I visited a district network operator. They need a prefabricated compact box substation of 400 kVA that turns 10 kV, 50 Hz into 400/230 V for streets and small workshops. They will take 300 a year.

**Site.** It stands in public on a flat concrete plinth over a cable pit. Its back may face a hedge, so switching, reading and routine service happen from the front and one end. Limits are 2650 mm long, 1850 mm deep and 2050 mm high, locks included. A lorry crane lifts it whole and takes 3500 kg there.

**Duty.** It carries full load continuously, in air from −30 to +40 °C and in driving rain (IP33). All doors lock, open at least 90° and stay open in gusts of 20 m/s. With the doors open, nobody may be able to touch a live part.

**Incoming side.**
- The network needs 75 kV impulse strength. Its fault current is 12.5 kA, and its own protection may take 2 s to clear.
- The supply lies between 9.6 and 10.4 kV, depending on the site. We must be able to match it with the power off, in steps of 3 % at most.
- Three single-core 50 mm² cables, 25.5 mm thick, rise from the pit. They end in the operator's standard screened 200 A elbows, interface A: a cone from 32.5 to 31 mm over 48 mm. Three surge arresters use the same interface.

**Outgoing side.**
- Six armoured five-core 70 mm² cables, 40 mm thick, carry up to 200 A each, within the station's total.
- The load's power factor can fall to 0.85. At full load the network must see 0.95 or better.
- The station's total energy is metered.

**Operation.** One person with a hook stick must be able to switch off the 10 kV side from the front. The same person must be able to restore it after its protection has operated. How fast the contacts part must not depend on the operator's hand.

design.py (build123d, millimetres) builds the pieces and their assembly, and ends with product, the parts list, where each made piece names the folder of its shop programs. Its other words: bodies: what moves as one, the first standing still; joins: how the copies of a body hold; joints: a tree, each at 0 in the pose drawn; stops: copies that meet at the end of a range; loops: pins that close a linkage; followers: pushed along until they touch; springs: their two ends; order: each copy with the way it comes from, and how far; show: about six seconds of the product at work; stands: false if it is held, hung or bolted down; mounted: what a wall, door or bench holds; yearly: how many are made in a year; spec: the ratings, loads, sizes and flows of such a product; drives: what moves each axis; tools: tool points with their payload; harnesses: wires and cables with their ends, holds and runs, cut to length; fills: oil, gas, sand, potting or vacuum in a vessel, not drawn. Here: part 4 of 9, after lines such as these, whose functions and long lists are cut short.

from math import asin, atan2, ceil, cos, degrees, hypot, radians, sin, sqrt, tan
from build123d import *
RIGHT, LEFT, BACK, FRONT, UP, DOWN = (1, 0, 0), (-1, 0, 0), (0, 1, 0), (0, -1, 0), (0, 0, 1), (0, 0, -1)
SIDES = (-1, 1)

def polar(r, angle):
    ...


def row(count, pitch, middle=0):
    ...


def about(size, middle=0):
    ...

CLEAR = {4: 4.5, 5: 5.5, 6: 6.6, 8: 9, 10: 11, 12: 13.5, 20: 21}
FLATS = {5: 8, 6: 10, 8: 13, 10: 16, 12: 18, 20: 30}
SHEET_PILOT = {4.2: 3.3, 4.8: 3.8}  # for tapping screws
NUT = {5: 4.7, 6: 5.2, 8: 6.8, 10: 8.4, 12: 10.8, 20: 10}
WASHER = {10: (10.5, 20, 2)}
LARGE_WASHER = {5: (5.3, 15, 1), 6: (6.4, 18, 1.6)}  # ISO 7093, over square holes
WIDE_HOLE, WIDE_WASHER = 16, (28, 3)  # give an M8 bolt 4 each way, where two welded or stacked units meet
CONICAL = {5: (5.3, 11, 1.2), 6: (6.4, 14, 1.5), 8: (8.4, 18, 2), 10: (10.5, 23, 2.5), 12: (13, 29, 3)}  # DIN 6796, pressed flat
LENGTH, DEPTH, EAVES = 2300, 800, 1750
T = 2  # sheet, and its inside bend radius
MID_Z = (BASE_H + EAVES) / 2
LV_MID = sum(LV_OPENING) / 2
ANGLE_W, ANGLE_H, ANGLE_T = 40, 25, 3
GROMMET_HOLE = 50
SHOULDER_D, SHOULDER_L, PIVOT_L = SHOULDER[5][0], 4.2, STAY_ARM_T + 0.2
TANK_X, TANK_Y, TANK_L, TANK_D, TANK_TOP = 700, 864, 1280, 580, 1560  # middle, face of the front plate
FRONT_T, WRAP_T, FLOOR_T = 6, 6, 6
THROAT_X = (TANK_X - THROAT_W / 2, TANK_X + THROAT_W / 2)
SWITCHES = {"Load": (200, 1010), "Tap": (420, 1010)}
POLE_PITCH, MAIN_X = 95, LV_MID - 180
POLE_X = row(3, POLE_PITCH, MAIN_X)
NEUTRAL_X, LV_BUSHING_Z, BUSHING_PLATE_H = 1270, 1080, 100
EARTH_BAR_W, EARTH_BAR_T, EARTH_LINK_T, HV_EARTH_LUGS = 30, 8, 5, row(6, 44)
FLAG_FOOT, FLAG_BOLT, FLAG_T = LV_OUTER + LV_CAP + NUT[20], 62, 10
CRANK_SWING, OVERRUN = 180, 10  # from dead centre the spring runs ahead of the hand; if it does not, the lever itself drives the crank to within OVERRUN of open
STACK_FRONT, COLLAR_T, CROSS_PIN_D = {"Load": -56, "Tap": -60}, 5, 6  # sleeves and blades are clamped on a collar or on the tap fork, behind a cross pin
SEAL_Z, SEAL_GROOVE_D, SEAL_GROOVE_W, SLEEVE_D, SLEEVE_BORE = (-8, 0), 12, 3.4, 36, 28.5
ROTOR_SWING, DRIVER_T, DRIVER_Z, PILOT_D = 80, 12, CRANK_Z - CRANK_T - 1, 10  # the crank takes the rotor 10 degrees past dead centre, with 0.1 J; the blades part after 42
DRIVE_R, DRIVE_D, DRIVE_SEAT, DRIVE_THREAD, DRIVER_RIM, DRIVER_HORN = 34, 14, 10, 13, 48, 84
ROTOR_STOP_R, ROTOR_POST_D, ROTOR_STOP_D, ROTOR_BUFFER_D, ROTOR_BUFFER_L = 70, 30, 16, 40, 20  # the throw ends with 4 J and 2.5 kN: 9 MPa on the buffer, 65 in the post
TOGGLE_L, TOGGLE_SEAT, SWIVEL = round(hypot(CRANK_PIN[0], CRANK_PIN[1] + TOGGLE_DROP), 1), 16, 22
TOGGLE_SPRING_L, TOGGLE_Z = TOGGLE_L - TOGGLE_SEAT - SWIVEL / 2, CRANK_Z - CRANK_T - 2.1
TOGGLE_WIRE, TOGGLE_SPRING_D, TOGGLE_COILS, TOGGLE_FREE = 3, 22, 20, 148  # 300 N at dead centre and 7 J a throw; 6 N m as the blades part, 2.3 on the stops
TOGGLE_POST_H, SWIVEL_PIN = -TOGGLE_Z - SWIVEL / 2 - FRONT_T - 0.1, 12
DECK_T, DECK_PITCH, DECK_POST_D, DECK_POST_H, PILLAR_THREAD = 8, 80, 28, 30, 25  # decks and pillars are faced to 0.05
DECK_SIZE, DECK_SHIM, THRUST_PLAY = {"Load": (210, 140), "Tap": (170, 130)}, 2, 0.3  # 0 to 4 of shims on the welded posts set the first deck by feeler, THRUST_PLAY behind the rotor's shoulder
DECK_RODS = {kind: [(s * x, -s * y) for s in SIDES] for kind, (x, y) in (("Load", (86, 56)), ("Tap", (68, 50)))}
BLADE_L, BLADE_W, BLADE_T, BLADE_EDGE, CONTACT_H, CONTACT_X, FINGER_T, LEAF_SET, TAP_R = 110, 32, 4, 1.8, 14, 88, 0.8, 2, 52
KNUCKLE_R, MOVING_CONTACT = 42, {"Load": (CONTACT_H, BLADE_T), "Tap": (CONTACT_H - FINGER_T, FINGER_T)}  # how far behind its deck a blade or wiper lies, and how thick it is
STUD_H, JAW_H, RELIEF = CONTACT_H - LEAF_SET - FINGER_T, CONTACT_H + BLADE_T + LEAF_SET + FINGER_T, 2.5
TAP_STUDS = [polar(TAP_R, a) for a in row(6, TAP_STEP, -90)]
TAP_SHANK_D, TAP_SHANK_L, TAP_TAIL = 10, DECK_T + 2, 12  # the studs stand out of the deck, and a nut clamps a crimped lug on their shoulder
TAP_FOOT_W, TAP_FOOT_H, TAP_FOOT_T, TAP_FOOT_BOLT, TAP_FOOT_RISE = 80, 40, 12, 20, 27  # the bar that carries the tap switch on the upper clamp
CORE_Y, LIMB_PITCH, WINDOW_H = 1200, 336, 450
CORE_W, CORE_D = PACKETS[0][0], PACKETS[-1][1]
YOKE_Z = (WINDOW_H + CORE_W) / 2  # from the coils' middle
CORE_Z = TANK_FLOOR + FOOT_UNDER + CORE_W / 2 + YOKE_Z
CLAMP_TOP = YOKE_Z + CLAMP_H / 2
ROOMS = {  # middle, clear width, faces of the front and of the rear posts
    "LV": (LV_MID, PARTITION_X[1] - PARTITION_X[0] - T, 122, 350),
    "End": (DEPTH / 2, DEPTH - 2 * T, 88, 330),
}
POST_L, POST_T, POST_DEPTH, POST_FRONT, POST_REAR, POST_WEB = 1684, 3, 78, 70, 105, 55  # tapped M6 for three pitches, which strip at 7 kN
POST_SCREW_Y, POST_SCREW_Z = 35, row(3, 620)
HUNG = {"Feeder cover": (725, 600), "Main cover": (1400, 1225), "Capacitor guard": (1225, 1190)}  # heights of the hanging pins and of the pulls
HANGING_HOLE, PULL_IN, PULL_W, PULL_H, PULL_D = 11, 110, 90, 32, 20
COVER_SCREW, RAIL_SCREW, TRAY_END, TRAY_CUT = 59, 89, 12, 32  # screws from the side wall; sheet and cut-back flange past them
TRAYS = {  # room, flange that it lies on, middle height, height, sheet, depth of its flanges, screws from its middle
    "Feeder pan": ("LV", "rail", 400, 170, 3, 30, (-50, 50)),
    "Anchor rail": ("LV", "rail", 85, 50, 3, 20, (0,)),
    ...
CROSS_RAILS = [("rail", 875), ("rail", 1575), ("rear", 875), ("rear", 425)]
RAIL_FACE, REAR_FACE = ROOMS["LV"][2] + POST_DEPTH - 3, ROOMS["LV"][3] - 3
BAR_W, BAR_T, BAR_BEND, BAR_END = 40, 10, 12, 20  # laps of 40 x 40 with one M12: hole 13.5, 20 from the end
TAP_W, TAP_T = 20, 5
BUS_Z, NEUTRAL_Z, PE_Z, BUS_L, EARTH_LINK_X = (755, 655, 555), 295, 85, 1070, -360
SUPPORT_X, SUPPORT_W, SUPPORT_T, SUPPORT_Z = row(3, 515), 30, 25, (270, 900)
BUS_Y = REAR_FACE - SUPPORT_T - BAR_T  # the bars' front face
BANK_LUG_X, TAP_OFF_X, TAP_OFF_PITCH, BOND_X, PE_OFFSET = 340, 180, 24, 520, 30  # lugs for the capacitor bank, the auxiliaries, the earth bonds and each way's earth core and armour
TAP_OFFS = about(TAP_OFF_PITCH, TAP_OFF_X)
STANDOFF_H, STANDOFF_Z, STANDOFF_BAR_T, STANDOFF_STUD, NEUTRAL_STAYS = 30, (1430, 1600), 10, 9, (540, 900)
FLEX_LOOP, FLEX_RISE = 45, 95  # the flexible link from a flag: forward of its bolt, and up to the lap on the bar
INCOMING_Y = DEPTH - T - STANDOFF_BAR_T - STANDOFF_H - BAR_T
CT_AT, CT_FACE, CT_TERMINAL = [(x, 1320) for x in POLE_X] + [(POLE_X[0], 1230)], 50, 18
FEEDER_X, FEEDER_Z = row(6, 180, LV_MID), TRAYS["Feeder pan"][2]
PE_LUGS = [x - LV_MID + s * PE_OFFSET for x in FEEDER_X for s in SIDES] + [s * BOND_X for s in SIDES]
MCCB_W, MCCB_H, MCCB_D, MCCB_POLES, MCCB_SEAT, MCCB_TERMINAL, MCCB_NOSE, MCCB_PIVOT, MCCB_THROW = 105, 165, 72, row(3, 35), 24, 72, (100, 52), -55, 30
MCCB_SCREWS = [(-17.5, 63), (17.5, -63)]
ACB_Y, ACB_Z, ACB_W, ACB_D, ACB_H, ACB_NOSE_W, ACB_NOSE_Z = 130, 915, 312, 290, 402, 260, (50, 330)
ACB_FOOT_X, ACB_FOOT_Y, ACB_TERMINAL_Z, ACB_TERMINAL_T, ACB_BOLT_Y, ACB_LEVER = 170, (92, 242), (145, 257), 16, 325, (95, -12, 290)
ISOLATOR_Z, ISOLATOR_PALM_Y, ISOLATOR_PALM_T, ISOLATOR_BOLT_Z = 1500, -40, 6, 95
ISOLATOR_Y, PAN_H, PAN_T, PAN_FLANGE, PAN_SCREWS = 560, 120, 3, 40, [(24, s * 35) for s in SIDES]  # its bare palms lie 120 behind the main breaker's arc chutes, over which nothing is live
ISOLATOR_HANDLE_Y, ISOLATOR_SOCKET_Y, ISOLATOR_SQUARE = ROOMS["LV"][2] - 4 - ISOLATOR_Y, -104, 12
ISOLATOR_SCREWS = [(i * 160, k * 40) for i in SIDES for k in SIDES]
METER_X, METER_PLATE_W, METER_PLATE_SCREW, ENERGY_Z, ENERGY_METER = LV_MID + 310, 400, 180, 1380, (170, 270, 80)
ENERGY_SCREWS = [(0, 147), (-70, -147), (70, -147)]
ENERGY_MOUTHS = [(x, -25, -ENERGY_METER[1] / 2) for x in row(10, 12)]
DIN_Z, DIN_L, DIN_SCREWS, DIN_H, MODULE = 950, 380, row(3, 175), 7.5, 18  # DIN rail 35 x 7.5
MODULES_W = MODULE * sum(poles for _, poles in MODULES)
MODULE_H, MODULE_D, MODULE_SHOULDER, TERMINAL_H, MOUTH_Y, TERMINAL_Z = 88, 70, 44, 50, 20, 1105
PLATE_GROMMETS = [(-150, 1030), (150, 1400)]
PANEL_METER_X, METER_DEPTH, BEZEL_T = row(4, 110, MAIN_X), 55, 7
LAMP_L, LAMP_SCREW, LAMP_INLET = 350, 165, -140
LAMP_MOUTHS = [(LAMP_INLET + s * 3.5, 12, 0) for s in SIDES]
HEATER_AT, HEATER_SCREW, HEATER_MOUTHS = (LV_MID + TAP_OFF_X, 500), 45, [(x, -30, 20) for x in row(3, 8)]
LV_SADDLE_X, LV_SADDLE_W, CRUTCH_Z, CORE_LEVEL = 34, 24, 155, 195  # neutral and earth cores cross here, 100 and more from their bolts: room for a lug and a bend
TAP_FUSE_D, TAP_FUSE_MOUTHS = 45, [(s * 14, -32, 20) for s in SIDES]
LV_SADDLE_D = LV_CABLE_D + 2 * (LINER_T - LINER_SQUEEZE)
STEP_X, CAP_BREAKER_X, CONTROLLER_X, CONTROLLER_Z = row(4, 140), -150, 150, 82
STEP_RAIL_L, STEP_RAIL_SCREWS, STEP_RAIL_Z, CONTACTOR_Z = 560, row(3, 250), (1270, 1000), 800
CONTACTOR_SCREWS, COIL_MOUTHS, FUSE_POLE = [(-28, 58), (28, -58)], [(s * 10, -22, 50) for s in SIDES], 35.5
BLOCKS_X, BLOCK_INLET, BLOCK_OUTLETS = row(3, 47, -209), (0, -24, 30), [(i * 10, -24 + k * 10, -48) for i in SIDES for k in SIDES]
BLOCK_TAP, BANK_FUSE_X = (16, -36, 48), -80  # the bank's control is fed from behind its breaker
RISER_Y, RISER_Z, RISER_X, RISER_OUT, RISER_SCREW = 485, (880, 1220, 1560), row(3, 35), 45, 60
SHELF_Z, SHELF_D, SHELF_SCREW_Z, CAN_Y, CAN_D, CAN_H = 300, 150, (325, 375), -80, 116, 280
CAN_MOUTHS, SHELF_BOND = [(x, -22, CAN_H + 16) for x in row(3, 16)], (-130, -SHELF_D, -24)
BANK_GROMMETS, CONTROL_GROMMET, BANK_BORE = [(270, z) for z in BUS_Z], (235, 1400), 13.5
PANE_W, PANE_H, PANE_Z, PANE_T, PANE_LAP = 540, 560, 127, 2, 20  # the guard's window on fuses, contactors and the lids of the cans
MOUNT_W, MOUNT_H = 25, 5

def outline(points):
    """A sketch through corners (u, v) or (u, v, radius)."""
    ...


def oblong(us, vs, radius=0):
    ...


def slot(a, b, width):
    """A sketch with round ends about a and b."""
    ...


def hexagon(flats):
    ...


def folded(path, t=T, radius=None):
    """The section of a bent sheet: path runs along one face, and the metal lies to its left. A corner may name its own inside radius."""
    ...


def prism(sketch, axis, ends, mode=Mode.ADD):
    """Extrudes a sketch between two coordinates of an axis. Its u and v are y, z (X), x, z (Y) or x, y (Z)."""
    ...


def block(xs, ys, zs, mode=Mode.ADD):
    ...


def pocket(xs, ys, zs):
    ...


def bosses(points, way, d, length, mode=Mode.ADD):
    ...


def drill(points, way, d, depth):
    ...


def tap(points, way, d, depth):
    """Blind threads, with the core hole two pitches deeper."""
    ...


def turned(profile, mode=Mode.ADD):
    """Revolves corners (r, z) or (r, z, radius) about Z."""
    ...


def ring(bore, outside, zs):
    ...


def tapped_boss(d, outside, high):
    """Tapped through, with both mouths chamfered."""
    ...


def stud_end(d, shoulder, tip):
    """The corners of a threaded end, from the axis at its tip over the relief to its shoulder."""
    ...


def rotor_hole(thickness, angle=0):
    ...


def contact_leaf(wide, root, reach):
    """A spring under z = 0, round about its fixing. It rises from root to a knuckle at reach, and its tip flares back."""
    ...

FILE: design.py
def make_rotor_driver():
    """The crank's pin runs idle through the slot while the spring is wound; the two horns stop the rotor on the buffer, open and closed."""
    idle, flank = CRANK_SWING - ROTOR_SWING, ROTOR_BUFFER_D / 2 + 0.2
    with BuildPart() as part:
        with BuildSketch():
            Circle(DRIVER_RIM)
            Rectangle(DRIVER_RIM, 2 * DRIVER_RIM, align=(Align.MIN, Align.CENTER), mode=Mode.INTERSECT)
            Circle(19.5)
            for s in SIDES:
                horn = [(28, s * flank), (DRIVER_HORN - 3, s * flank, 2), (DRIVER_HORN - 7, s * (flank + 12), 4), (31, s * (flank + 20), 2)]
                add(Rot(0, 0, s * ROTOR_SWING / 2) * outline(horn[::s]))
            with BuildLine(mode=Mode.PRIVATE):
                track = CenterArc((0, 0), DRIVE_R, -idle / 2, idle)
            SlotArc(track, DRIVE_D + 0.4, mode=Mode.SUBTRACT)
        extrude(amount=-DRIVER_T)
        rotor_hole(DRIVER_T, ROTOR_SWING / 2)
    return part.part


def make_rotor_collar():
    with BuildPart() as part:
        bosses([(0, 0, 0)], DOWN, 40, COLLAR_T)
        rotor_hole(COLLAR_T)
    return part.part


def make_rotor_stop():
    shoulder, r = (DRIVER_T - ROTOR_BUFFER_L) / 2 - DRIVER_Z - FRONT_T, ROTOR_STOP_D / 2
    with BuildPart() as part:
        turned([(0, 0), (ROTOR_POST_D / 2, 0), (ROTOR_POST_D / 2, shoulder), (r, shoulder), (r, shoulder + ROTOR_BUFFER_L), (r - 1, shoulder + ROTOR_BUFFER_L + 1), (0, shoulder + ROTOR_BUFFER_L + 1)])
    return part.part


def make_toggle_guide():
    with BuildPart() as part:
        prism(slot((0, 0), (TOGGLE_L + 2, 0), 14), "Z", about(4))
        prism(oblong((-9, TOGGLE_SEAT), about(22), 2), "Z", about(4))
        drill([(0, 0, -2)], UP, SHOULDER_D + 0.3, 4)
    return part.part


def make_toggle_spring():
    with BuildPart() as part:
        ring(TOGGLE_SPRING_D - 2 * TOGGLE_WIRE, TOGGLE_SPRING_D, (0, TOGGLE_SPRING_L))
    return part.part


def make_toggle_swivel():
    """Turns in the post; the guide slides through it, and the spring bears on its face."""
    with BuildPart() as part:
        block(about(SWIVEL), about(SWIVEL), about(SWIVEL))
        bosses([(0, 0, SWIVEL / 2)], UP, SWIVEL_PIN - 0.1, TOGGLE_POST_H - 0.5)
        drill([(-SWIVEL / 2, 0, 0)], RIGHT, 14.7, SWIVEL)
    return part.part


def make_toggle_post():
    with BuildPart() as part:
        ring(SWIVEL_PIN, 28, (0, TOGGLE_POST_H))
    return part.part


def make_deck_post():
    with BuildPart() as part:
        tapped_boss(10, DECK_POST_D, DECK_POST_H)
    return part.part


def make_deck_pillar():
    with BuildPart() as part:
        prism(hexagon(FLATS[12]), "Z", (0, DECK_PITCH - DECK_T))
        bosses([(0, 0, 0)], DOWN, 10, PILLAR_THREAD)
        drill([(0, 0, DECK_PITCH - DECK_T)], DOWN, 10, PILLAR_THREAD)
    return part.part


def deck_plate(kind):
    prism(oblong(*map(about, DECK_SIZE[kind]), 12), "Z", (0, DECK_T))
    drill([(0, 0, 0)], UP, SLEEVE_D + 0.4, DECK_T)
    drill([(*at, 0) for at in DECK_RODS[kind]], UP, 10.3, DECK_T)


def make_load_deck():
    with BuildPart() as part:
        deck_plate("Load")
        drill([(s * CONTACT_X, 0, 0) for s in SIDES], UP, CLEAR[8], DECK_T)
    return part.part


def make_tap_deck():
    with BuildPart() as part:
        deck_plate("Tap")
        drill([(*at, 0) for at in TAP_STUDS], UP, TAP_SHANK_D + 0.1, DECK_T)
    return part.part


def make_tap_carrier():
    """The middle deck, with the leg that the whole switch stands on. Wide holes let it be set to the tank's shaft once the core is dry."""
    bolts, edge = CORE_Z + CLAMP_TOP + TAP_FOOT_RISE - SWITCHES["Tap"][1], -DECK_SIZE["Tap"][1] / 2
    with BuildPart() as part:
        add(make_tap_deck())
        prism(oblong(about(TAP_FOOT_W), (bolts - 19, edge + 6), 6), "Z", (0, DECK_T))
        fillet(part.edges().filter_by(Axis.Z).filter_by(lambda corner: abs(corner.center().Y - edge) < 0.1 and abs(corner.center().X) < TAP_FOOT_W / 2 + 1), 10)
        drill([(s * TAP_FOOT_BOLT, bolts, 0) for s in SIDES], UP, WIDE_HOLE, DECK_T)
    return part.part


def make_tap_foot():
    """Stands behind the middle deck, and is welded along its back and ends."""
    with BuildPart() as part:
        block(about(TAP_FOOT_W), (0, TAP_FOOT_T), (0, TAP_FOOT_H))
        drill([(s * TAP_FOOT_BOLT, 0, TAP_FOOT_RISE) for s in SIDES], BACK, 8, TAP_FOOT_T)
    return part.part


def make_contact_post():
    with BuildPart() as part:
        ring(8.5, 22, (0, STUD_H))
    return part.part


def make_contact_shim():
    with BuildPart() as part:
        ring(8.5, 22, (0, BLADE_T + 2 * LEAF_SET))
    return part.part


def make_contact_finger():
    with BuildPart() as part:
        contact_leaf(22, 12, CONTACT_X - KNUCKLE_R)
        drill([(0, 0, 0)], DOWN, 8.5, FINGER_T)
    return part.part


def make_tap_stud():
    with BuildPart() as part:
        turned([*stud_end(6, -TAP_SHANK_L, -TAP_SHANK_L - TAP_TAIL), (TAP_SHANK_D / 2, -TAP_SHANK_L), (TAP_SHANK_D / 2, 0), (6, 0), (6, STUD_H - 1), (4.5, STUD_H), (0, STUD_H)])
    return part.part


# ---------------------------------------------------------------- racks and covers


def screw_x(room, flange):
    return ROOMS[room][1] / 2 - (COVER_SCREW if flange == "cover" else RAIL_SCREW)


def post_holes(flange):
    """Heights from a post's middle; they are mirrored, so that one post serves left and right."""
    heights = [z + screw for _, on, z, *_, screws in TRAYS.values() if on == flange for screw in screws]
    heights += [z + screw for on, z in CROSS_RAILS if on == flange for screw in TRAYS["Cross rail"][-1]]
    heights += [pins for pins, _ in HUNG.values()] if flange == "cover" else []
    heights += [PE_Z, *SHELF_SCREW_Z] if flange == "rear" else []
    return sorted({s * (z - MID_Z) for z in heights for s in SIDES})


def post_copes():
    """Both ends of the web are cut back, so that the flanges pass inside the top angle."""
    for s in SIDES:
        pocket((0, 3 * POST_T), (0, POST_DEPTH + POST_T), (s * (EAVES - ANGLE_H - 1 - MID_Z), s * POST_L / 2))


def make_front_post():
    back = POST_DEPTH + POST_T
    with BuildPart() as part:
        prism(folded([(POST_REAR, back), (0, back), (0, 0), (POST_FRONT, 0)], POST_T), "Z", about(POST_L))
        drill([(COVER_SCREW, 0, z) for z in post_holes("cover")], BACK, 6, POST_T)
        drill([(RAIL_SCREW, POST_DEPTH, z) for z in post_holes("rail")], BACK, 6, POST_T)
        drill([(0, POST_SCREW_Y, z) for z in POST_SCREW_Z], RIGHT, 6, POST_T)
        post_copes()
    return part.part


def make_rear_post():
    with BuildPart() as part:
        prism(folded([(0, POST_WEB), (0, 0), (POST_REAR, 0)], POST_T), "Z", about(POST_L))
        drill([(RAIL_SCREW, 0, z) for z in post_holes("rear")], BACK, 6, POST_T)
        drill([(0, POST_SCREW_Y, z) for z in POST_SCREW_Z], RIGHT, 6, POST_T)
        post_copes()
    return part.part


def tray(name):
    """A sheet with its face on y = 0 and two flanges folded back between the posts. Gives its thickness."""
    room, flange, middle, high, t, deep, screws = TRAYS[name]
    half = screw_x(room, flange) + TRAY_END
    prism(folded([(deep, high / 2), (0, high / 2), (0, -high / 2), (deep, -high / 2)], t), "X", about(2 * (half - TRAY_CUT)))
    block((-half, half), (0, t), about(high - 4 * t))
    drill([(s * (half - TRAY_END), 0, z) for s in SIDES for z in screws], BACK, 7.5, t)
    if name in HUNG:
        pins, pulls = (z - middle for z in HUNG[name])
        drill([(s * (half - TRAY_END), 0, pins) for s in SIDES], BACK, HANGING_HOLE, t)
        for s in SIDES:
            window(s * (half - PULL_IN), pulls, PULL_W + 0.4, PULL_H + 0.4, t)
    return t


def window(x, z, wide, high, t):
    prism(oblong(about(wide, x), about(high, z), 1), "Y", (0, t), Mode.SUBTRACT)


def make_feeder_pan():
    with BuildPart() as part:
        t = tray("Feeder pan")
        drill([(x - LV_MID + u, 0, v) for x in FEEDER_X for u, v in MCCB_SCREWS], BACK, 4, t)
    return part.part


def make_anchor_rail():
    with BuildPart() as part:
        t = tray("Anchor rail")
        drill([(x - LV_MID + s * LV_SADDLE_X, 0, 0) for x in FEEDER_X for s in SIDES], BACK, 6, t)
    return part.part


def make_armour_clamp():
    """A saddle with two captive screws, which grips an armoured cable through its liner."""
    r, axis = LV_SADDLE_D / 2 + 3, LV_SADDLE_D / 2
    with BuildPart() as part:
        prism(outline([(-42, 0), (42, 0), (42, 3), (r, 3), (r, axis + r, r - 1), (-r, axis + r, r - 1), (-r, 3), (-42, 3)]), "Y", about(LV_SADDLE_W))
        prism(slot((0, -axis), (0, axis), LV_SADDLE_D), "Y", about(LV_SADDLE_W), Mode.SUBTRACT)
        bosses([(s * LV_SADDLE_X, 0, 3) for s in SIDES], UP, 12, 4.6)
        bosses([(s * LV_SADDLE_X, 0, 0) for s in SIDES], DOWN, 6, 9)
    return part.part

def make_cross_rail():
    with BuildPart() as part:
        t = tray("Cross rail")
        drill([(MAIN_X - LV_MID + s * ACB_FOOT_X, ACB_Y + ACB_FOOT_Y[0] - RAIL_FACE, TRAYS["Cross rail"][3] / 2) for s in SIDES], DOWN, CLEAR[10], t)
        drill([(x, 0, 0) for x in SUPPORT_X], BACK, CLEAR[8], t)
        drill([(METER_X - LV_MID + s * METER_PLATE_SCREW, 0, 0) for s in SIDES], BACK, 6, t)
    return part.part


def make_isolator_pan():
    """Spans from partition to partition."""
    half, high, deep = ROOMS["LV"][1] / 2, PAN_H / 2, PAN_FLANGE
    with BuildPart() as part:
        prism(folded([(deep, high), (0, high), (0, -high), (deep, -high)], PAN_T), "X", about(2 * half - 6 * PAN_T))
        prism(folded([(-half, deep), (-half, 0), (half, 0), (half, deep)], PAN_T), "Z", about(PAN_H - 6 * PAN_T))
        drill([(MAIN_X - LV_MID + u, 0, v) for u, v in ISOLATOR_SCREWS], BACK, 6, PAN_T)
        for s in SIDES:
            drill([(s * half, *at) for at in PAN_SCREWS], (-s, 0, 0), 6, PAN_T)
    return part.part


def make_feeder_cover():
    with BuildPart() as part:
        t = tray("Feeder cover")
        for x in FEEDER_X:
            window(x - LV_MID, FEEDER_Z - TRAYS["Feeder cover"][2], MCCB_NOSE[0] + 3, MCCB_NOSE[1] + 3, t)
    return part.part


def make_main_cover():
    z = TRAYS["Main cover"][2]
    with BuildPart() as part:
        t = tray("Main cover")
        window(MAIN_X - LV_MID, ACB_Z + sum(ACB_NOSE_Z) / 2 - z, ACB_NOSE_W + 4, ACB_NOSE_Z[1] - ACB_NOSE_Z[0] + 4, t)
        window(METER_X - LV_MID, ENERGY_Z - z, ENERGY_METER[0] + 4, ENERGY_METER[1] + 4, t)
        window(METER_X - LV_MID, DIN_Z - z, MODULES_W + 3, 46, t)
        drill([(MAIN_X - LV_MID, 0, ISOLATOR_Z - z)], BACK, 20, t)
    return part.part


def make_instrument_strip():
    with BuildPart() as part:
        t = tray("Instrument strip")
        for x in PANEL_METER_X:
            window(x - LV_MID, 0, 68.3, 68.3, t)  # cutout 68
        drill([(METER_X - LV_MID + LAMP_INLET, 0, 0)], BACK, 18, t)
        drill([(METER_X - LV_MID + s * LAMP_SCREW, 0, 0) for s in SIDES], BACK, SHEET_PILOT[4.2], t)
    return part.part


def make_breaker_pan():
    with BuildPart() as part:
        t = tray("Breaker pan")
        drill([(CAP_BREAKER_X + u, 0, v) for u, v in MCCB_SCREWS], BACK, 4, t)
    return part.part


def make_step_plate():
    z = TRAYS["Step plate"][2]
    with BuildPart() as part:
        t = tray("Step plate")
        drill([(x, 0, rail - z) for x in STEP_RAIL_SCREWS for rail in STEP_RAIL_Z], BACK, SHEET_PILOT[4.8], t)
        drill([(x + u, 0, CONTACTOR_Z + v - z) for x in STEP_X for u, v in CONTACTOR_SCREWS], BACK, SHEET_PILOT[4.8], t)
    return part.part


def make_capacitor_guard():
    with BuildPart() as part:
        t = tray("Capacitor guard")
        prism(oblong(about(PANE_W), about(PANE_H, PANE_Z), 15), "Y", (0, t), Mode.SUBTRACT)
    return part.part


def make_guard_pane():
    with BuildPart() as part:
        prism(oblong(about(PANE_W + 2 * PANE_LAP), about(PANE_H + 2 * PANE_LAP), 15), "Y", (0, PANE_T))
    return part.part


def make_hanging_pin():
    """A cover that is unscrewed hangs in its neck."""
    with BuildPart() as part:
        turned([(0, -8), (3, -8), (3, 0), (5, 0), (5, 3), (3.5, 5), (3.5, 16), (5, 16), (5, 18), (3, 22), (0, 22)])
        prism(hexagon(3), "Z", (18, 22), Mode.SUBTRACT)
    return part.part


def make_cover_pull():
    """A closed recess for the fingers, which snaps into a cover."""
    t, half = TRAYS["Main cover"][4], PULL_H / 2
    with BuildPart() as part:
        prism(oblong(about(PULL_W + 10), about(PULL_H + 10), 4), "Y", (-2.5, 0))
        prism(oblong(about(PULL_W), about(PULL_H), 2), "Y", (0, PULL_D))
        prism(outline([(t, -half - 0.7), (6, -half), (6, half), (t, half + 0.7)]), "X", about(PULL_W / 2))
        pocket(about(PULL_W - 4), (-2.5, PULL_D - 1.5), about(PULL_H - 3))
    return part.part


def make_controller_panel():
    with BuildPart() as part:
        t = tray("Controller panel")
        window(CAP_BREAKER_X, TRAYS["Breaker pan"][2] - TRAYS["Controller panel"][2], MCCB_NOSE[0] + 3, MCCB_NOSE[1] + 3, t)
        window(CONTROLLER_X, CONTROLLER_Z, 138.3, 138.3, t)  # cutout 138
    return part.part


def make_meter_plate():
    """From the lower row of screws."""
    foot = CROSS_RAILS[0][1]
    high = CROSS_RAILS[1][1] - foot
    with BuildPart() as part:
        prism(folded([(-METER_PLATE_W / 2, -15), (-METER_PLATE_W / 2, 0), (METER_PLATE_W / 2, 0), (METER_PLATE_W / 2, -15)]), "Z", (-20, high + 20))
        drill([(s * METER_PLATE_SCREW, 0, z) for s in SIDES for z in (0, high)], BACK, 7.5, T)
        drill([(x, 0, z - foot) for x in DIN_SCREWS for z in (DIN_Z, TERMINAL_Z)] + [(u, 0, ENERGY_Z + v - foot) for u, v in ENERGY_SCREWS], BACK, SHEET_PILOT[4.8], T)
        drill([(u, 0, z - foot) for u, z in PLATE_GROMMETS], BACK, GROMMET_HOLE, T)
    return part.part


def make_capacitor_shelf():
    half = screw_x("End", "rear")
    with BuildPart() as part:
        prism(folded([(3 - SHELF_D, -40), (3 - SHELF_D, -3), (0, -3), (0, 95)], 3), "X", about(2 * (half + TRAY_END)))
        drill([(s * half, 0, z - SHELF_Z) for s in SIDES for z in SHELF_SCREW_Z], FRONT, 7.5, 3)
        drill([(x, CAN_Y, 0) for x in STEP_X], DOWN, CLEAR[12], 3)
        drill([SHELF_BOND], BACK, CLEAR[8], 3)
    return part.part


def make_riser_cleat():
    """Holds the three cables of the capacitor bank off the partition."""
    with BuildPart() as part:
        block(about(2 * RISER_SCREW + 24), about(SUPPORT_T), (0, RISER_OUT + 15))
        drill([(x, -SUPPORT_T / 2, RISER_OUT) for x in RISER_X], BACK, BANK_BORE, SUPPORT_T)
        tap([(s * RISER_SCREW, 0, 0) for s in SIDES], UP, 6, 17)
    return part.part


def make_din_rail(length, screws):
    """Hat rail 35 x 7.5, its back on y = 0."""
    half = [(13.5, 0), (13.5, 1 - DIN_H), (17.5, 1 - DIN_H), (17.5, -DIN_H), (12.5, -DIN_H), (12.5, -1)]
    with BuildPart() as part:
        prism(outline([(y, z) for z, y in half] + [(y, -z) for z, y in half[::-1]]), "X", about(length))
        with BuildSketch(Plane.XZ):
            with GridLocations(25, 0, int(2 * screws[-1] / 25) + 1, 1):
                SlotOverall(15, 5.3)
        extrude(amount=1, mode=Mode.SUBTRACT)
    return part.part


# ---------------------------------------------------------------- LV bars


def main_bar(path):
    """Its far end stands upright, and is drilled for a lap."""
    (y, before), (_, end) = path[-2:]
    prism(folded(path, BAR_T, BAR_BEND), "X", about(BAR_W))
    drill([(0, y - BAR_T, end + (BAR_END if before > end else -BAR_END))], BACK, CLEAR[12], 2 * BAR_T)


def incoming_path():
    """From the lap on the flexible link, over the top to the isolator."""
    y, z = ISOLATOR_Y + ISOLATOR_PALM_Y - INCOMING_Y - BAR_T, ISOLATOR_Z + ISOLATOR_BOLT_Z - LV_BUSHING_Z - FLEX_RISE
    return [(BAR_T, -BAR_END), (BAR_T, z + 70), (y, z + 70), (y, z - BAR_END)]


def make_flexible_link():
    """From the flag's bolt. Its loop of copper foils keeps heat, misfit and fault forces off the porcelain."""
    y, low, high = INCOMING_Y - TANK_Y + FLAG_FOOT + FLAG_BOLT, FLAG_T / 2, FLEX_RISE - BAR_END - 2 * BAR_T - 2
    with BuildPart() as part:
        prism(folded([(y - BAR_T, FLEX_RISE + BAR_END), (y - BAR_T, high + BAR_T), (-FLEX_LOOP, high + BAR_T), (-FLEX_LOOP, low), (BAR_END, low)], BAR_T), "X", about(BAR_W))
        drill([(0, 0, low)], UP, 14, BAR_T)
        drill([(0, y, FLEX_RISE)], FRONT, 14, BAR_T)
    return part.part


def make_incoming_bar():
    with BuildPart() as part:
        main_bar(incoming_path())
        drill([(0, 0, 0)], BACK, CLEAR[12], BAR_T)
        drill([(0, 0, z - LV_BUSHING_Z - FLEX_RISE) for z in STANDOFF_Z], BACK, CLEAR[8], BAR_T)
    return part.part


def breaker_bar_path():
    """From the main breaker's upper terminal to the isolator."""
    base = ACB_Z + ACB_TERMINAL_Z[1] + ACB_TERMINAL_T / 2
    y, z = ISOLATOR_Y + ISOLATOR_PALM_Y + ISOLATOR_PALM_T + BAR_T - ACB_Y - ACB_BOLT_Y, ISOLATOR_Z - ISOLATOR_BOLT_Z - base
    return [(-BAR_END, 0), (y, 0), (y, z + BAR_END)]


def make_breaker_bar():
    with BuildPart() as part:
        main_bar(breaker_bar_path())
        drill([(0, 0, 0)], UP, CLEAR[12], BAR_T)
    return part.part


def dropper_path(phase):
    """From under the main breaker's lower terminal to the back of a busbar."""
    y, z = BUS_Y + BAR_T - ACB_Y - ACB_BOLT_Y, BUS_Z[phase] - (ACB_Z + ACB_TERMINAL_Z[0] - ACB_TERMINAL_T / 2)
    return [(-BAR_END, -BAR_T), (60, -BAR_T), (60, z + 60), (y, z + 60), (y, z - BAR_END)]


def make_dropper(phase):
    with BuildPart() as part:
        main_bar(dropper_path(phase))
        drill([(0, 0, 0)], DOWN, CLEAR[12], BAR_T)
    return part.part


def make_dropper_l1():
    return make_dropper(0)


def make_dropper_l2():
    return make_dropper(1)


def make_dropper_l3():
    return make_dropper(2)


def neutral_dropper_path():
    y, z = BUS_Y + BAR_T - INCOMING_Y, NEUTRAL_Z - LV_BUSHING_Z + FLEX_RISE
    return [(0, BAR_END), (0, z + 60), (y, z + 60), (y, z - BAR_END)]


def make_neutral_dropper():
    with BuildPart() as part:
        main_bar(neutral_dropper_path())
        drill([(0, 0, 0)], BACK, CLEAR[12], BAR_T)
        drill([(0, 0, z - LV_BUSHING_Z + FLEX_RISE) for z in NEUTRAL_STAYS], BACK, CLEAR[8], BAR_T)
    return part.part


def long_bar(feed_x, pole):
    block(about(BUS_L), (0, BAR_T), about(BAR_W))
    drill([(feed_x - LV_MID, 0, 0)], BACK, CLEAR[12], BAR_T)
    drill([(x, 0, 0) for x in SUPPORT_X], BACK, CLEAR[8], BAR_T)
    drill([(x + pole - LV_MID, 0, 0) for x in FEEDER_X], BACK, 8, BAR_T)
    drill([(x, 0, 0) for x in TAP_OFFS], BACK, 6, BAR_T)


def make_busbar(phase):
    with BuildPart() as part:
        long_bar(POLE_X[phase], MCCB_POLES[phase])
        drill([(BANK_LUG_X, 0, 0)], BACK, 10, BAR_T)
    return part.part


def make_busbar_l1():
    return make_busbar(0)


def make_busbar_l2():
    return make_busbar(1)


def make_busbar_l3():
    return make_busbar(2)


def make_neutral_bar():
    with BuildPart() as part:
        long_bar(NEUTRAL_X, 0)
        drill([(EARTH_LINK_X, 0, 0)], BACK, CLEAR[10], BAR_T)
    return part.part


def make_lv_earth_bar():
    half = screw_x("LV", "rear")
    with BuildPart() as part:
        block(about(2 * (half + TRAY_END)), (-EARTH_BAR_T, 0), about(EARTH_BAR_W))
        drill([(s * half, 0, 0) for s in SIDES], FRONT, 7.5, EARTH_BAR_T)
        drill([(x, 0, 0) for x in PE_LUGS], FRONT, 8, EARTH_BAR_T)
        drill([(x, 0, 0) for x in TAP_OFFS], FRONT, 6, EARTH_BAR_T)
        drill([(EARTH_LINK_X, 0, 0)], FRONT, CLEAR[10], EARTH_BAR_T)
    return part.part


def earth_link_path():
    """Earths the star point: from the back of the neutral bar to the face of the earth bar."""
    y, z = ROOMS["LV"][3] - EARTH_BAR_T - EARTH_LINK_T - BUS_Y - BAR_T, PE_Z - NEUTRAL_Z
    return [(0, 15), (0, z / 2 + 15), (y, z / 2 - 15), (y, z - 15)]


def make_earth_link():
    path = earth_link_path()
    with BuildPart() as part:
        prism(folded(path, EARTH_LINK_T), "X", about(EARTH_BAR_W))
        drill([(0, 0, 0), (0, path[-1][0], PE_Z - NEUTRAL_Z)], BACK, CLEAR[10], EARTH_BAR_T)
    return part.part


def feeder_bar_path(phase):
    """From the face of a busbar to a feeder breaker's upper terminal."""
    y, z = RAIL_FACE - MCCB_SEAT - BUS_Y - TAP_T, FEEDER_Z + MCCB_TERMINAL - BUS_Z[phase]
    return [(-TAP_T, 15), (-TAP_T, -30), (y, -30), (y, z - TAP_W / 2)]


def make_feeder_bar(phase):
    path = feeder_bar_path(phase)
    y, end = path[-1]
    with BuildPart() as part:
        prism(folded(path, TAP_T), "X", about(TAP_W))
        drill([(0, -TAP_T, 0), (0, y, end + TAP_W / 2)], BACK, CLEAR[8], TAP_T)
    return part.part


def make_feeder_bar_l1():
    return make_feeder_bar(0)


def make_feeder_bar_l2():
    return make_feeder_bar(1)


def make_feeder_bar_l3():
    return make_feeder_bar(2)


def make_busbar_support():
    with BuildPart() as part:
        block(about(SUPPORT_W), (-SUPPORT_T, 0), SUPPORT_Z)
        drill([(0, 0, z) for z in (*BUS_Z, NEUTRAL_Z, CROSS_RAILS[2][1], CROSS_RAILS[3][1])], FRONT, CLEAR[8], SUPPORT_T)
    return part.part


def make_standoff_bar():
    with BuildPart() as part:
        block(about(2 * POLE_PITCH + 100), (-STANDOFF_BAR_T, 0), about(40))
        drill([(x, 0, 0) for x in row(3, POLE_PITCH)], FRONT, 8, STANDOFF_BAR_T)
    return part.part


def make_neutral_bracket():
    """Stands out from the right throat post."""
    with BuildPart() as part:
        block((-25, THROAT_X[1] - NEUTRAL_X), (-STANDOFF_BAR_T, 0), about(40))
        drill([(0, 0, 0)], FRONT, 8, STANDOFF_BAR_T)
    return part.part


def make_standoff():
    with BuildPart() as part:
        turned([(0, 0), (15, 0), (17, 6, 2), (12, 11, 2), (12, 19, 2), (17, 24, 2), (15, STANDOFF_H), (0, STANDOFF_H)])
        bosses([(0, 0, 0)], DOWN, 8, STANDOFF_STUD)
        drill([(0, 0, STANDOFF_H)], DOWN, 8, 11)
    return part.part


# ---------------------------------------------------------------- bought LV units, their fronts toward -y


def make_current_transformer():
    """About a bar 40 x 10 that lies on y = 0 to 10."""
    with BuildPart() as part:
        prism(oblong(about(76), (-45, 45), 10), "Z", about(40))
        block(about(16), (-14, -8), (20, 34))
        pocket(about(BAR_W + 2), (-2, BAR_T), about(40))
        bosses([(s * CT_TERMINAL, -45, 0) for s in SIDES], FRONT, 9, CT_FACE - 45)
        bosses([(s * CT_TERMINAL, -CT_FACE, 0) for s in SIDES], FRONT, 7, 3.5)  # terminal screws
        drill([(0, -14, 28)], BACK, 4, 6)
    return part.part


def make_mccb_case():
    with BuildPart() as part:
        prism(oblong(about(MCCB_W), about(MCCB_H), 2), "Y", (-MCCB_D, 0))
        prism(oblong(about(MCCB_NOSE[0]), about(MCCB_NOSE[1]), 2), "Y", (-MCCB_D - 10, -MCCB_D))
        pocket(about(14.2), (-MCCB_D - 10, MCCB_PIVOT + 8), about(25))
        bosses([(-8, MCCB_PIVOT, 0)], RIGHT, 4, 16)
        drill([(x, -MCCB_D - 10, -14) for x in (-36, 22, 36)], BACK, 8, 1.5)  # test button, and the dials of the two trips
        for x in MCCB_POLES:
            for s in SIDES:
                pocket(about(24, x), (-MCCB_D, -MCCB_SEAT), (s * (MCCB_TERMINAL - 12), s * MCCB_H / 2))
        drill([(x, -MCCB_SEAT, s * MCCB_TERMINAL) for x in MCCB_POLES for s in SIDES], BACK, 8, 14)
        drill([(u, 0, v) for u, v in MCCB_SCREWS], FRONT, CLEAR[4], MCCB_D)
        drill([(u, -30, v) for u, v in MCCB_SCREWS], FRONT, 9, MCCB_D)
    return part.part


def make_mccb_toggle():
    with BuildPart() as part:
        prism(slot((0, 0), (-46, 0), 10), "X", about(14))
        drill([(-7, 0, 0)], RIGHT, 4, 14)
    return part.part


def make_main_breaker():
    x, y, z = ACB_LEVER
    with BuildPart() as part:
        prism(outline([(0, 0), (ACB_D, 0), (ACB_D, ACB_H), (0, ACB_H, 20)]), "X", about(ACB_W))
        block(about(2 * ACB_FOOT_X + 26), (60, ACB_D - 16), (0, 5))
        prism(oblong(about(ACB_NOSE_W), ACB_NOSE_Z, 6), "Y", (-25, 0))
        pocket((-115, -45), (-25, -22), (80, 310))  # trip unit, with its display and setting dials
        pocket(about(54, -80), (-22, -21), (255, 295))
        bosses([(u, -22, v) for u in about(30, -80) for v in row(3, 35, 185)], FRONT, 12, 2)
        pocket((-30, 50), (-25, -22), (170, 195))  # position and spring flags
        pocket(about(24.2, x), (-25, -3), (z - 190, z + 15))
        bosses([(x - 13, y, z)], RIGHT, 6, 26)
        with Locations(*[(pole, vent, ACB_H) for pole in row(3, POLE_PITCH) for vent in row(6, 18, 200)]):  # arc chutes
            Box(64, 10, 16, mode=Mode.SUBTRACT)
        drill([(s * ACB_FOOT_X, foot, 0) for s in SIDES for foot in ACB_FOOT_Y], UP, 12, 5)
    return part.part


def make_charging_lever():
    with BuildPart() as part:
        prism(slot((0, 0), (0, -170), 18), "X", about(24))
        drill([(-12, 0, 0)], RIGHT, 6, 24)
    return part.part


def make_breaker_button():
    with BuildPart() as part:
        prism(oblong(about(30), about(30), 4), "Y", (-4, 0))
    return part.part


def make_breaker_terminal():
    """It stands out along +y, from its bolt."""
    with BuildPart() as part:
        block(about(50), (ACB_D - ACB_BOLT_Y, BAR_END), about(ACB_TERMINAL_T))
        drill([(0, 0, -ACB_TERMINAL_T / 2)], UP, 13, ACB_TERMINAL_T)
    return part.part


def make_isolator():
    with BuildPart() as part:
        prism(oblong(about(296), about(130), 5), "Y", (-85, 0))
        prism(oblong(about(340), about(110), 5), "Y", (-6, 0))
        prism(oblong(about(90), about(110), 8), "Y", (-100, -85))
        for x in row(3, POLE_PITCH):  # terminals
            block(about(50, x), (ISOLATOR_PALM_Y, ISOLATOR_PALM_Y + ISOLATOR_PALM_T), about(2 * (ISOLATOR_BOLT_Z + BAR_END)))
            drill([(x, ISOLATOR_PALM_Y, s * ISOLATOR_BOLT_Z) for s in SIDES], BACK, 13, ISOLATOR_PALM_T)
        for s in SIDES:  # windows on the contact gap
            pocket(about(50, s * POLE_PITCH), (-85, -82), about(50))
        drill([(0, -100, 0)], BACK, 17.1, 30)
        drill([(u, 0, v) for u, v in ISOLATOR_SCREWS], FRONT, CLEAR[6], 6)
    return part.part


def make_isolator_hub():
    with BuildPart() as part:
        bosses([(0, -70, 0)], FRONT, 17, 31)
        bosses([(0, -101, 0)], FRONT, 22, 23)
        pocket(about(ISOLATOR_SQUARE + 0.05), (ISOLATOR_SOCKET_Y - 20, ISOLATOR_SOCKET_Y), about(ISOLATOR_SQUARE + 0.05))
        drill([(0, ISOLATOR_SOCKET_Y - 12, 0)], RIGHT, 6, 11)
    return part.part


def make_isolator_shaft():
    with BuildPart() as part:
        block(about(ISOLATOR_SQUARE), (ISOLATOR_HANDLE_Y - 24, ISOLATOR_SOCKET_Y), about(ISOLATOR_SQUARE))
    return part.part


def make_isolator_handle():
    with BuildPart() as part:
        bosses([(0, 0, 0)], FRONT, 44, 26)
        prism(slot((0, 20), (0, -95), 24), "Y", (-46, -26))
        pocket(about(ISOLATOR_SQUARE + 0.05), (-24, 0), about(ISOLATOR_SQUARE + 0.05))
        drill([(0, -12, 0)], RIGHT, 6, 22)
    return part.part


def make_energy_meter():
    wide, high, deep = ENERGY_METER
    with BuildPart() as part:
        prism(oblong(about(wide), about(high), 8), "Y", (-deep, 0))
        for u, v in ENERGY_SCREWS:
            prism(slot((u, v), (u, v * 0.8), 18), "Y", (-4, 0))
        drill([(u, 0, v) for u, v in ENERGY_SCREWS], FRONT, CLEAR[5], 4)
        pocket(about(100), (-deep, 2 - deep), (40, 95))
        pocket(about(wide), (-deep, 2 - deep), (-62, -60))
        bosses([(x, -deep, z) for x in about(90) for z in (10, -100)], FRONT, 10, 2)  # keys, and the terminal cover's sealed screws
        drill(ENERGY_MOUTHS, UP, 5, 12)
    return part.part


def meter_mouths(count):
    return [(x, METER_DEPTH, 0) for x in row(count, 10)]


def meter_case(bezel, cutout, terminals):
    """Its bezel lies on y = 0, and four catches spring out behind the panel."""
    half, t = cutout / 2, TRAYS["Instrument strip"][4]
    prism(oblong(about(bezel), about(bezel), 2), "Y", (-BEZEL_T, 0))
    prism(oblong(about(cutout - 0.5), about(cutout - 0.5), 2), "Y", (0, METER_DEPTH))
    drill(meter_mouths(terminals), FRONT, 4.5, 10)
    for s in SIDES:
        prism(outline([(-half - 0.6, t), (half + 0.6, t), (half - 0.5, 6), (0.5 - half, 6)]), "Z", about(8, s * (half - 8)))


def make_panel_meter():
    """Moving iron, with a quadrant scale."""
    pivot, face = Vector(22, -22), 2 - BEZEL_T
    with BuildPart() as part:
        meter_case(72, 68, 2)
        pocket(about(62), (-BEZEL_T, face), about(62))
        with Locations(Plane((pivot.X, face, pivot.Y), x_dir=RIGHT, z_dir=FRONT)), PolarLocations(44, 7, 90, 90, endpoint=True):
            Box(6, 0.8, 0.6, mode=Mode.SUBTRACT)
        prism(slot(tuple(pivot), tuple(pivot + polar(40, 128)), 1.2), "Y", (face - 1, face))
        bosses([(pivot.X, face, pivot.Y)], FRONT, 12, 2)
    return part.part


def make_controller():
    with BuildPart() as part:
        meter_case(144, 138, 9)
        pocket(about(110), (-BEZEL_T, 1.5 - BEZEL_T), (0, 55))  # display
        bosses([(x, -BEZEL_T, -15) for x in row(6, 18)], FRONT, 5, 1)  # six lamps, four of them for the steps
        bosses([(x, -BEZEL_T, -45) for x in row(4, 28)], FRONT, 16, 1.5)  # keys
    return part.part


def din_body(wide, high, deep):
    """A case with a DIN foot: the floor of its recess, y = 0, lies on the rail's lips."""
    block(about(wide), (-deep, 5), about(high))
    half = [(0, 17.65), (1.2, 17.65), (1.2, 16), (5, 17.65)]
    prism(outline(half + [(y, -z) for y, z in half[::-1]]), "X", about(wide), Mode.SUBTRACT)


def module_poles(poles, pole_w=MODULE):
    return row(ceil(poles), pole_w * poles / ceil(poles))


def module_case(poles, pole_w=MODULE):
    wide, middles = poles * pole_w - 0.2, module_poles(poles, pole_w)
    din_body(wide, MODULE_H, MODULE_SHOULDER)
    block(about(wide), (-MODULE_D, -MODULE_SHOULDER), about(45))
    for s in SIDES:
        drill([(x, -MOUTH_Y, s * MODULE_H / 2) for x in middles], (0, 0, -s), 7.5, 10)
        drill([(x, -MODULE_SHOULDER, s * 34) for x in middles], BACK, 6, 8)


def make_modular(poles, pole_w=MODULE, toggle=False):
    with BuildPart() as part:
        module_case(poles, pole_w)
        if toggle:
            block(about(poles * pole_w - 6), (-MODULE_D - 10, -MODULE_D), (2, 9))
        else:
            for x in module_poles(poles, pole_w):
                pocket(about(pole_w - 6, x), (-MODULE_D, 2 - MODULE_D), about(24))
    return part.part


def make_service_socket():
    with BuildPart() as part:
        module_case(2.5)
        drill([(0, -MODULE_D, 0)], BACK, 39, 17.5)  # for a plug CEE 7/4
        drill([(x, -MODULE_D, 0) for x in about(19)], BACK, 5.5, 37)
    return part.part


def make_busbar_fuse():
    """Two fuses that sit on the bar itself, so that no thin wire leaves it unprotected."""
    with BuildPart() as part:
        prism(oblong(about(54), about(BAR_W), 3), "Y", (-TAP_FUSE_D, 0))
        bosses([(x, 0, 0) for x in about(TAP_OFF_PITCH)], BACK, 6, 9)
        bosses([(x, -32, -BAR_W / 2) for x, *_ in TAP_FUSE_MOUTHS], DOWN, 22, 12)  # screw caps
        drill(TAP_FUSE_MOUTHS, DOWN, 7.5, 10)
    return part.part


def make_distribution_block():
    with BuildPart() as part:
        din_body(46, 96, 50)
        drill([BLOCK_INLET], UP, 16, 20)
        drill(BLOCK_OUTLETS, UP, 7.5, 15)
        drill([BLOCK_TAP], DOWN, 5, 12)
    return part.part


def contactor_mouths(s):
    return [(x, -75, s * 50) for x in row(3, 22)]


def make_contactor():
    with BuildPart() as part:
        prism(oblong(about(76), about(130), 3), "Y", (-6, 0))
        prism(oblong(about(76), about(100), 3), "Y", (-112, -6))
        prism(oblong(about(46), about(50), 3), "Y", (-148, -112))  # early-make contacts and damping resistors
        for s in SIDES:
            drill(contactor_mouths(s), (0, 0, -s), 7.5, 12)
            drill([(x, -112, s * 40) for x in row(3, 22)], BACK, 8, 10)
        drill(COIL_MOUTHS, DOWN, 5, 10)
        drill([(u, 0, v) for u, v in CONTACTOR_SCREWS], FRONT, CLEAR[5], 6)
    return part.part


def make_capacitor():
    with BuildPart() as part:
        turned([(0, -16), (6, -16), (6, 0), (CAN_D / 2, 0, 4), (CAN_D / 2, CAN_H - 6), (CAN_D / 2 + 2, CAN_H - 6), (CAN_D / 2 + 2, CAN_H, 1.5), (0, CAN_H)])
        block(about(54), about(44), (CAN_H, CAN_H + 36))
        drill(CAN_MOUTHS, BACK, 7.5, 14)
    return part.part


def make_terminals(count, pitch):
    """A row of screw terminals between two end clamps."""
    middles = row(count, pitch)
    with BuildPart() as part:
        din_body(count * pitch + 10, TERMINAL_H, 30)
        block(about(count * pitch), (-42, -30), about(TERMINAL_H - 16))
        for x in row(count - 1, pitch):
            pocket(about(0.4, x), (-42, -41), about(TERMINAL_H))
        for s in SIDES:
            drill([(x, -MOUTH_Y, s * TERMINAL_H / 2) for x in middles], (0, 0, -s), 4.2, 10)
            drill([(x, -42, s * 11) for x in middles], BACK, 4, 8)
    return part.part


def make_lamp():
    with BuildPart() as part:
        prism(oblong(about(LAMP_L), about(34), 6), "Y", (-3, 0))
        prism(outline([(-3, -16), (-3, 16), (-34, 16, 15), (-34, -16, 15)]), "X", about(LAMP_L - 40))
        bosses([(LAMP_L / 2 - 45, -30, 0)], FRONT, 14, 8)  # movement sensor
        bosses([(LAMP_INLET, 0, 0)], BACK, 17, 12)
        drill(LAMP_MOUTHS, FRONT, 4, 10)
        drill([(s * LAMP_SCREW, 0, 0) for s in SIDES], FRONT, CLEAR[4], 3)
    return part.part


def make_heater():
    with BuildPart() as part:
        prism(oblong(about(2 * HEATER_SCREW + 16), about(40), 4), "Z", (0, 3))
        prism(oblong(about(70), about(60), 5), "Z", (3, 150))
        for x in row(7, 8):  # the chimney between its fins
            pocket(about(4, x), about(48), (40, 150))
            pocket(about(4, x), about(60), (40, 65))
        drill(HEATER_MOUTHS, BACK, 4, 10)
        drill([(s * HEATER_SCREW, 0, 0) for s in SIDES], UP, CLEAR[4], 3)
    return part.part


def make_tie_mount():
    """The bundle lies along x, and the tie passes under the bridge."""
    with BuildPart() as part:
        prism(oblong(about(MOUNT_W), about(MOUNT_W), 2), "Z", (0, 1.5))
        block(about(11), about(7), (1.5, MOUNT_H))
        pocket(about(6), about(7), (1.5, MOUNT_H - 1.5))
    return part.part


# ---------------------------------------------------------------- places of the copies

PLACES, BODIES, JOINS, JOINTS, LOOPS, STOPS, SPRINGS, FOLLOWERS, HARNESSES = {}, {"frame": []}, [], [], [], [], [], [], []
FRONT_WALL, END_WALL = Location(), Pos(LENGTH, 0) * Rot(0, 0, 90)
CENTRE = Pos(LENGTH / 2, DEPTH / 2)
HALF_TURN, TURN_OVER = Rot(0, 0, 180), Rot(0, 180, 0)
BOTH_WAYS, FROM_ABOVE, OVER_SILL = (Location(), HALF_TURN), [[0, 0, 700]], [[0, 0, 60]]
BASE_ENDS = [CENTRE * turn * Pos(LENGTH / 2, 0) * Rot(0, 0, 90) for turn in BOTH_WAYS]
TANK, TANK_MOUTH, CORE = Pos(TANK_X, TANK_Y), Pos(TANK_X, TANK_Y + TANK_D / 2, TANK_TOP), Pos(TANK_X, CORE_Y, CORE_Z)
TAP_CLEAT = Pos(SWITCHES["Tap"][0], CORE_Y, CORE_Z + YOKE_Z + CORE_W / 2)


def put(piece, places, body=None):
    """Books copies of a piece. One place gives the copy's name, a list of places a list of names."""
    if isinstance(places, Location):
        return put(piece, [places], body)[0]
    booked = PLACES.setdefault(piece, [])
    names = [f"{piece}-{len(booked) + n + 1}" for n in range(len(places))]
    booked += places
    if body:
        BODIES.setdefault(body, []).extend(names)
    return names


def placed(piece, shape):
    return [place * shape for place in PLACES[piece]]


def aim(at, way):
    """A place whose z points along way."""
    return Plane(at, x_dir=BACK if abs(way[0]) > 0.9 else RIGHT, z_dir=way).location


def spot(place, *at):
    return [round(v, 3) for v in (place * Pos(*at)).position]


def heading(place, way):
    return [round(v, 5) for v in (place * Pos(*way)).position - place.position]


def listed(copies):
    return [copies] if isinstance(copies, str) else list(copies)


def join(kind, copies, others):
    JOINS.extend([a, b, kind] for a in listed(copies) for b in listed(others))


def step(copies, way=None, travel=40, then=(), **more):
    """Copies that come from way; then: further straight moves, outward."""
    if then:
        return {"put": listed(copies), "path": [[v * travel for v in way], *then], **more}
    return {"put": listed(copies), **({"from": list(way), "travel": travel} if way else {}), **more}


def group(name, steps):
    return {"group": name, "steps": steps}


def fasten(piece, place, points, way, travel=30, body=None, **more):
    """Books like screws, nuts or washers that go in from one side, and gives their step."""
    return step(put(piece, [place * aim(p, way) for p in points], body), heading(place, way), travel, **more)


def screwed(screw, d, place, points, way, body=None, travel=30, large=False, **more):
    """Plain or large washers on the points, and screws on them."""
    washer, (*_, thick) = (f"Large washer M{d}", LARGE_WASHER[d]) if large else (f"Washer M{d}", WASHER[d])
    return [fasten(washer, place, points, way, travel, body, **more), fasten(screw, place * Pos(Vector(way) * thick), points, way, travel, body, **more)]


def bolted(d, length, grip, place, points, way, bolt_then=(), nut_then=(), washer=False, conical=False):
    """Bolts on the points, with nuts on conical washers behind the grip. Heads on laminate take plain washers, heads on copper conical ones."""
    bolt, behind, back = f"{'Combi bolt' if conical else 'Bolt'} M{d}x{length}", place * Pos(Vector(way) * -grip), tuple(-v for v in way)
    heads = screwed(bolt, d, place, points, way, travel=length + 2, then=bolt_then) if washer else [fasten(bolt, place, points, way, length + 2, then=bolt_then)]
    return [*heads, fasten(f"Combi nut M{d}", behind, points, back, length - grip + 2, then=nut_then)]


def lapped(grip, *where, **ways):
    """Joints that carry the main current: an M12 with a conical washer on each side, 60 MPa on the copper at 30 kN, and 3 of thread or more past the nut."""
    return bolted(12, 5 * ceil((grip + CONICAL[12][2] + NUT[12] + 3) / 5), grip, *where, conical=True, **ways)


def joint(name, kind, on, place, axis, limits=None, **more):
    """A joint that moves the body of the same name."""
    JOINTS.append({"name": name, "type": kind, "on": on, "moves": name, "at": spot(place, 0, 0, 0), "axis": heading(place, axis), **({"range": list(limits)} if limits else {}), **more})


def wall_of(door):
    return END_WALL if door == "End" else FRONT_WALL
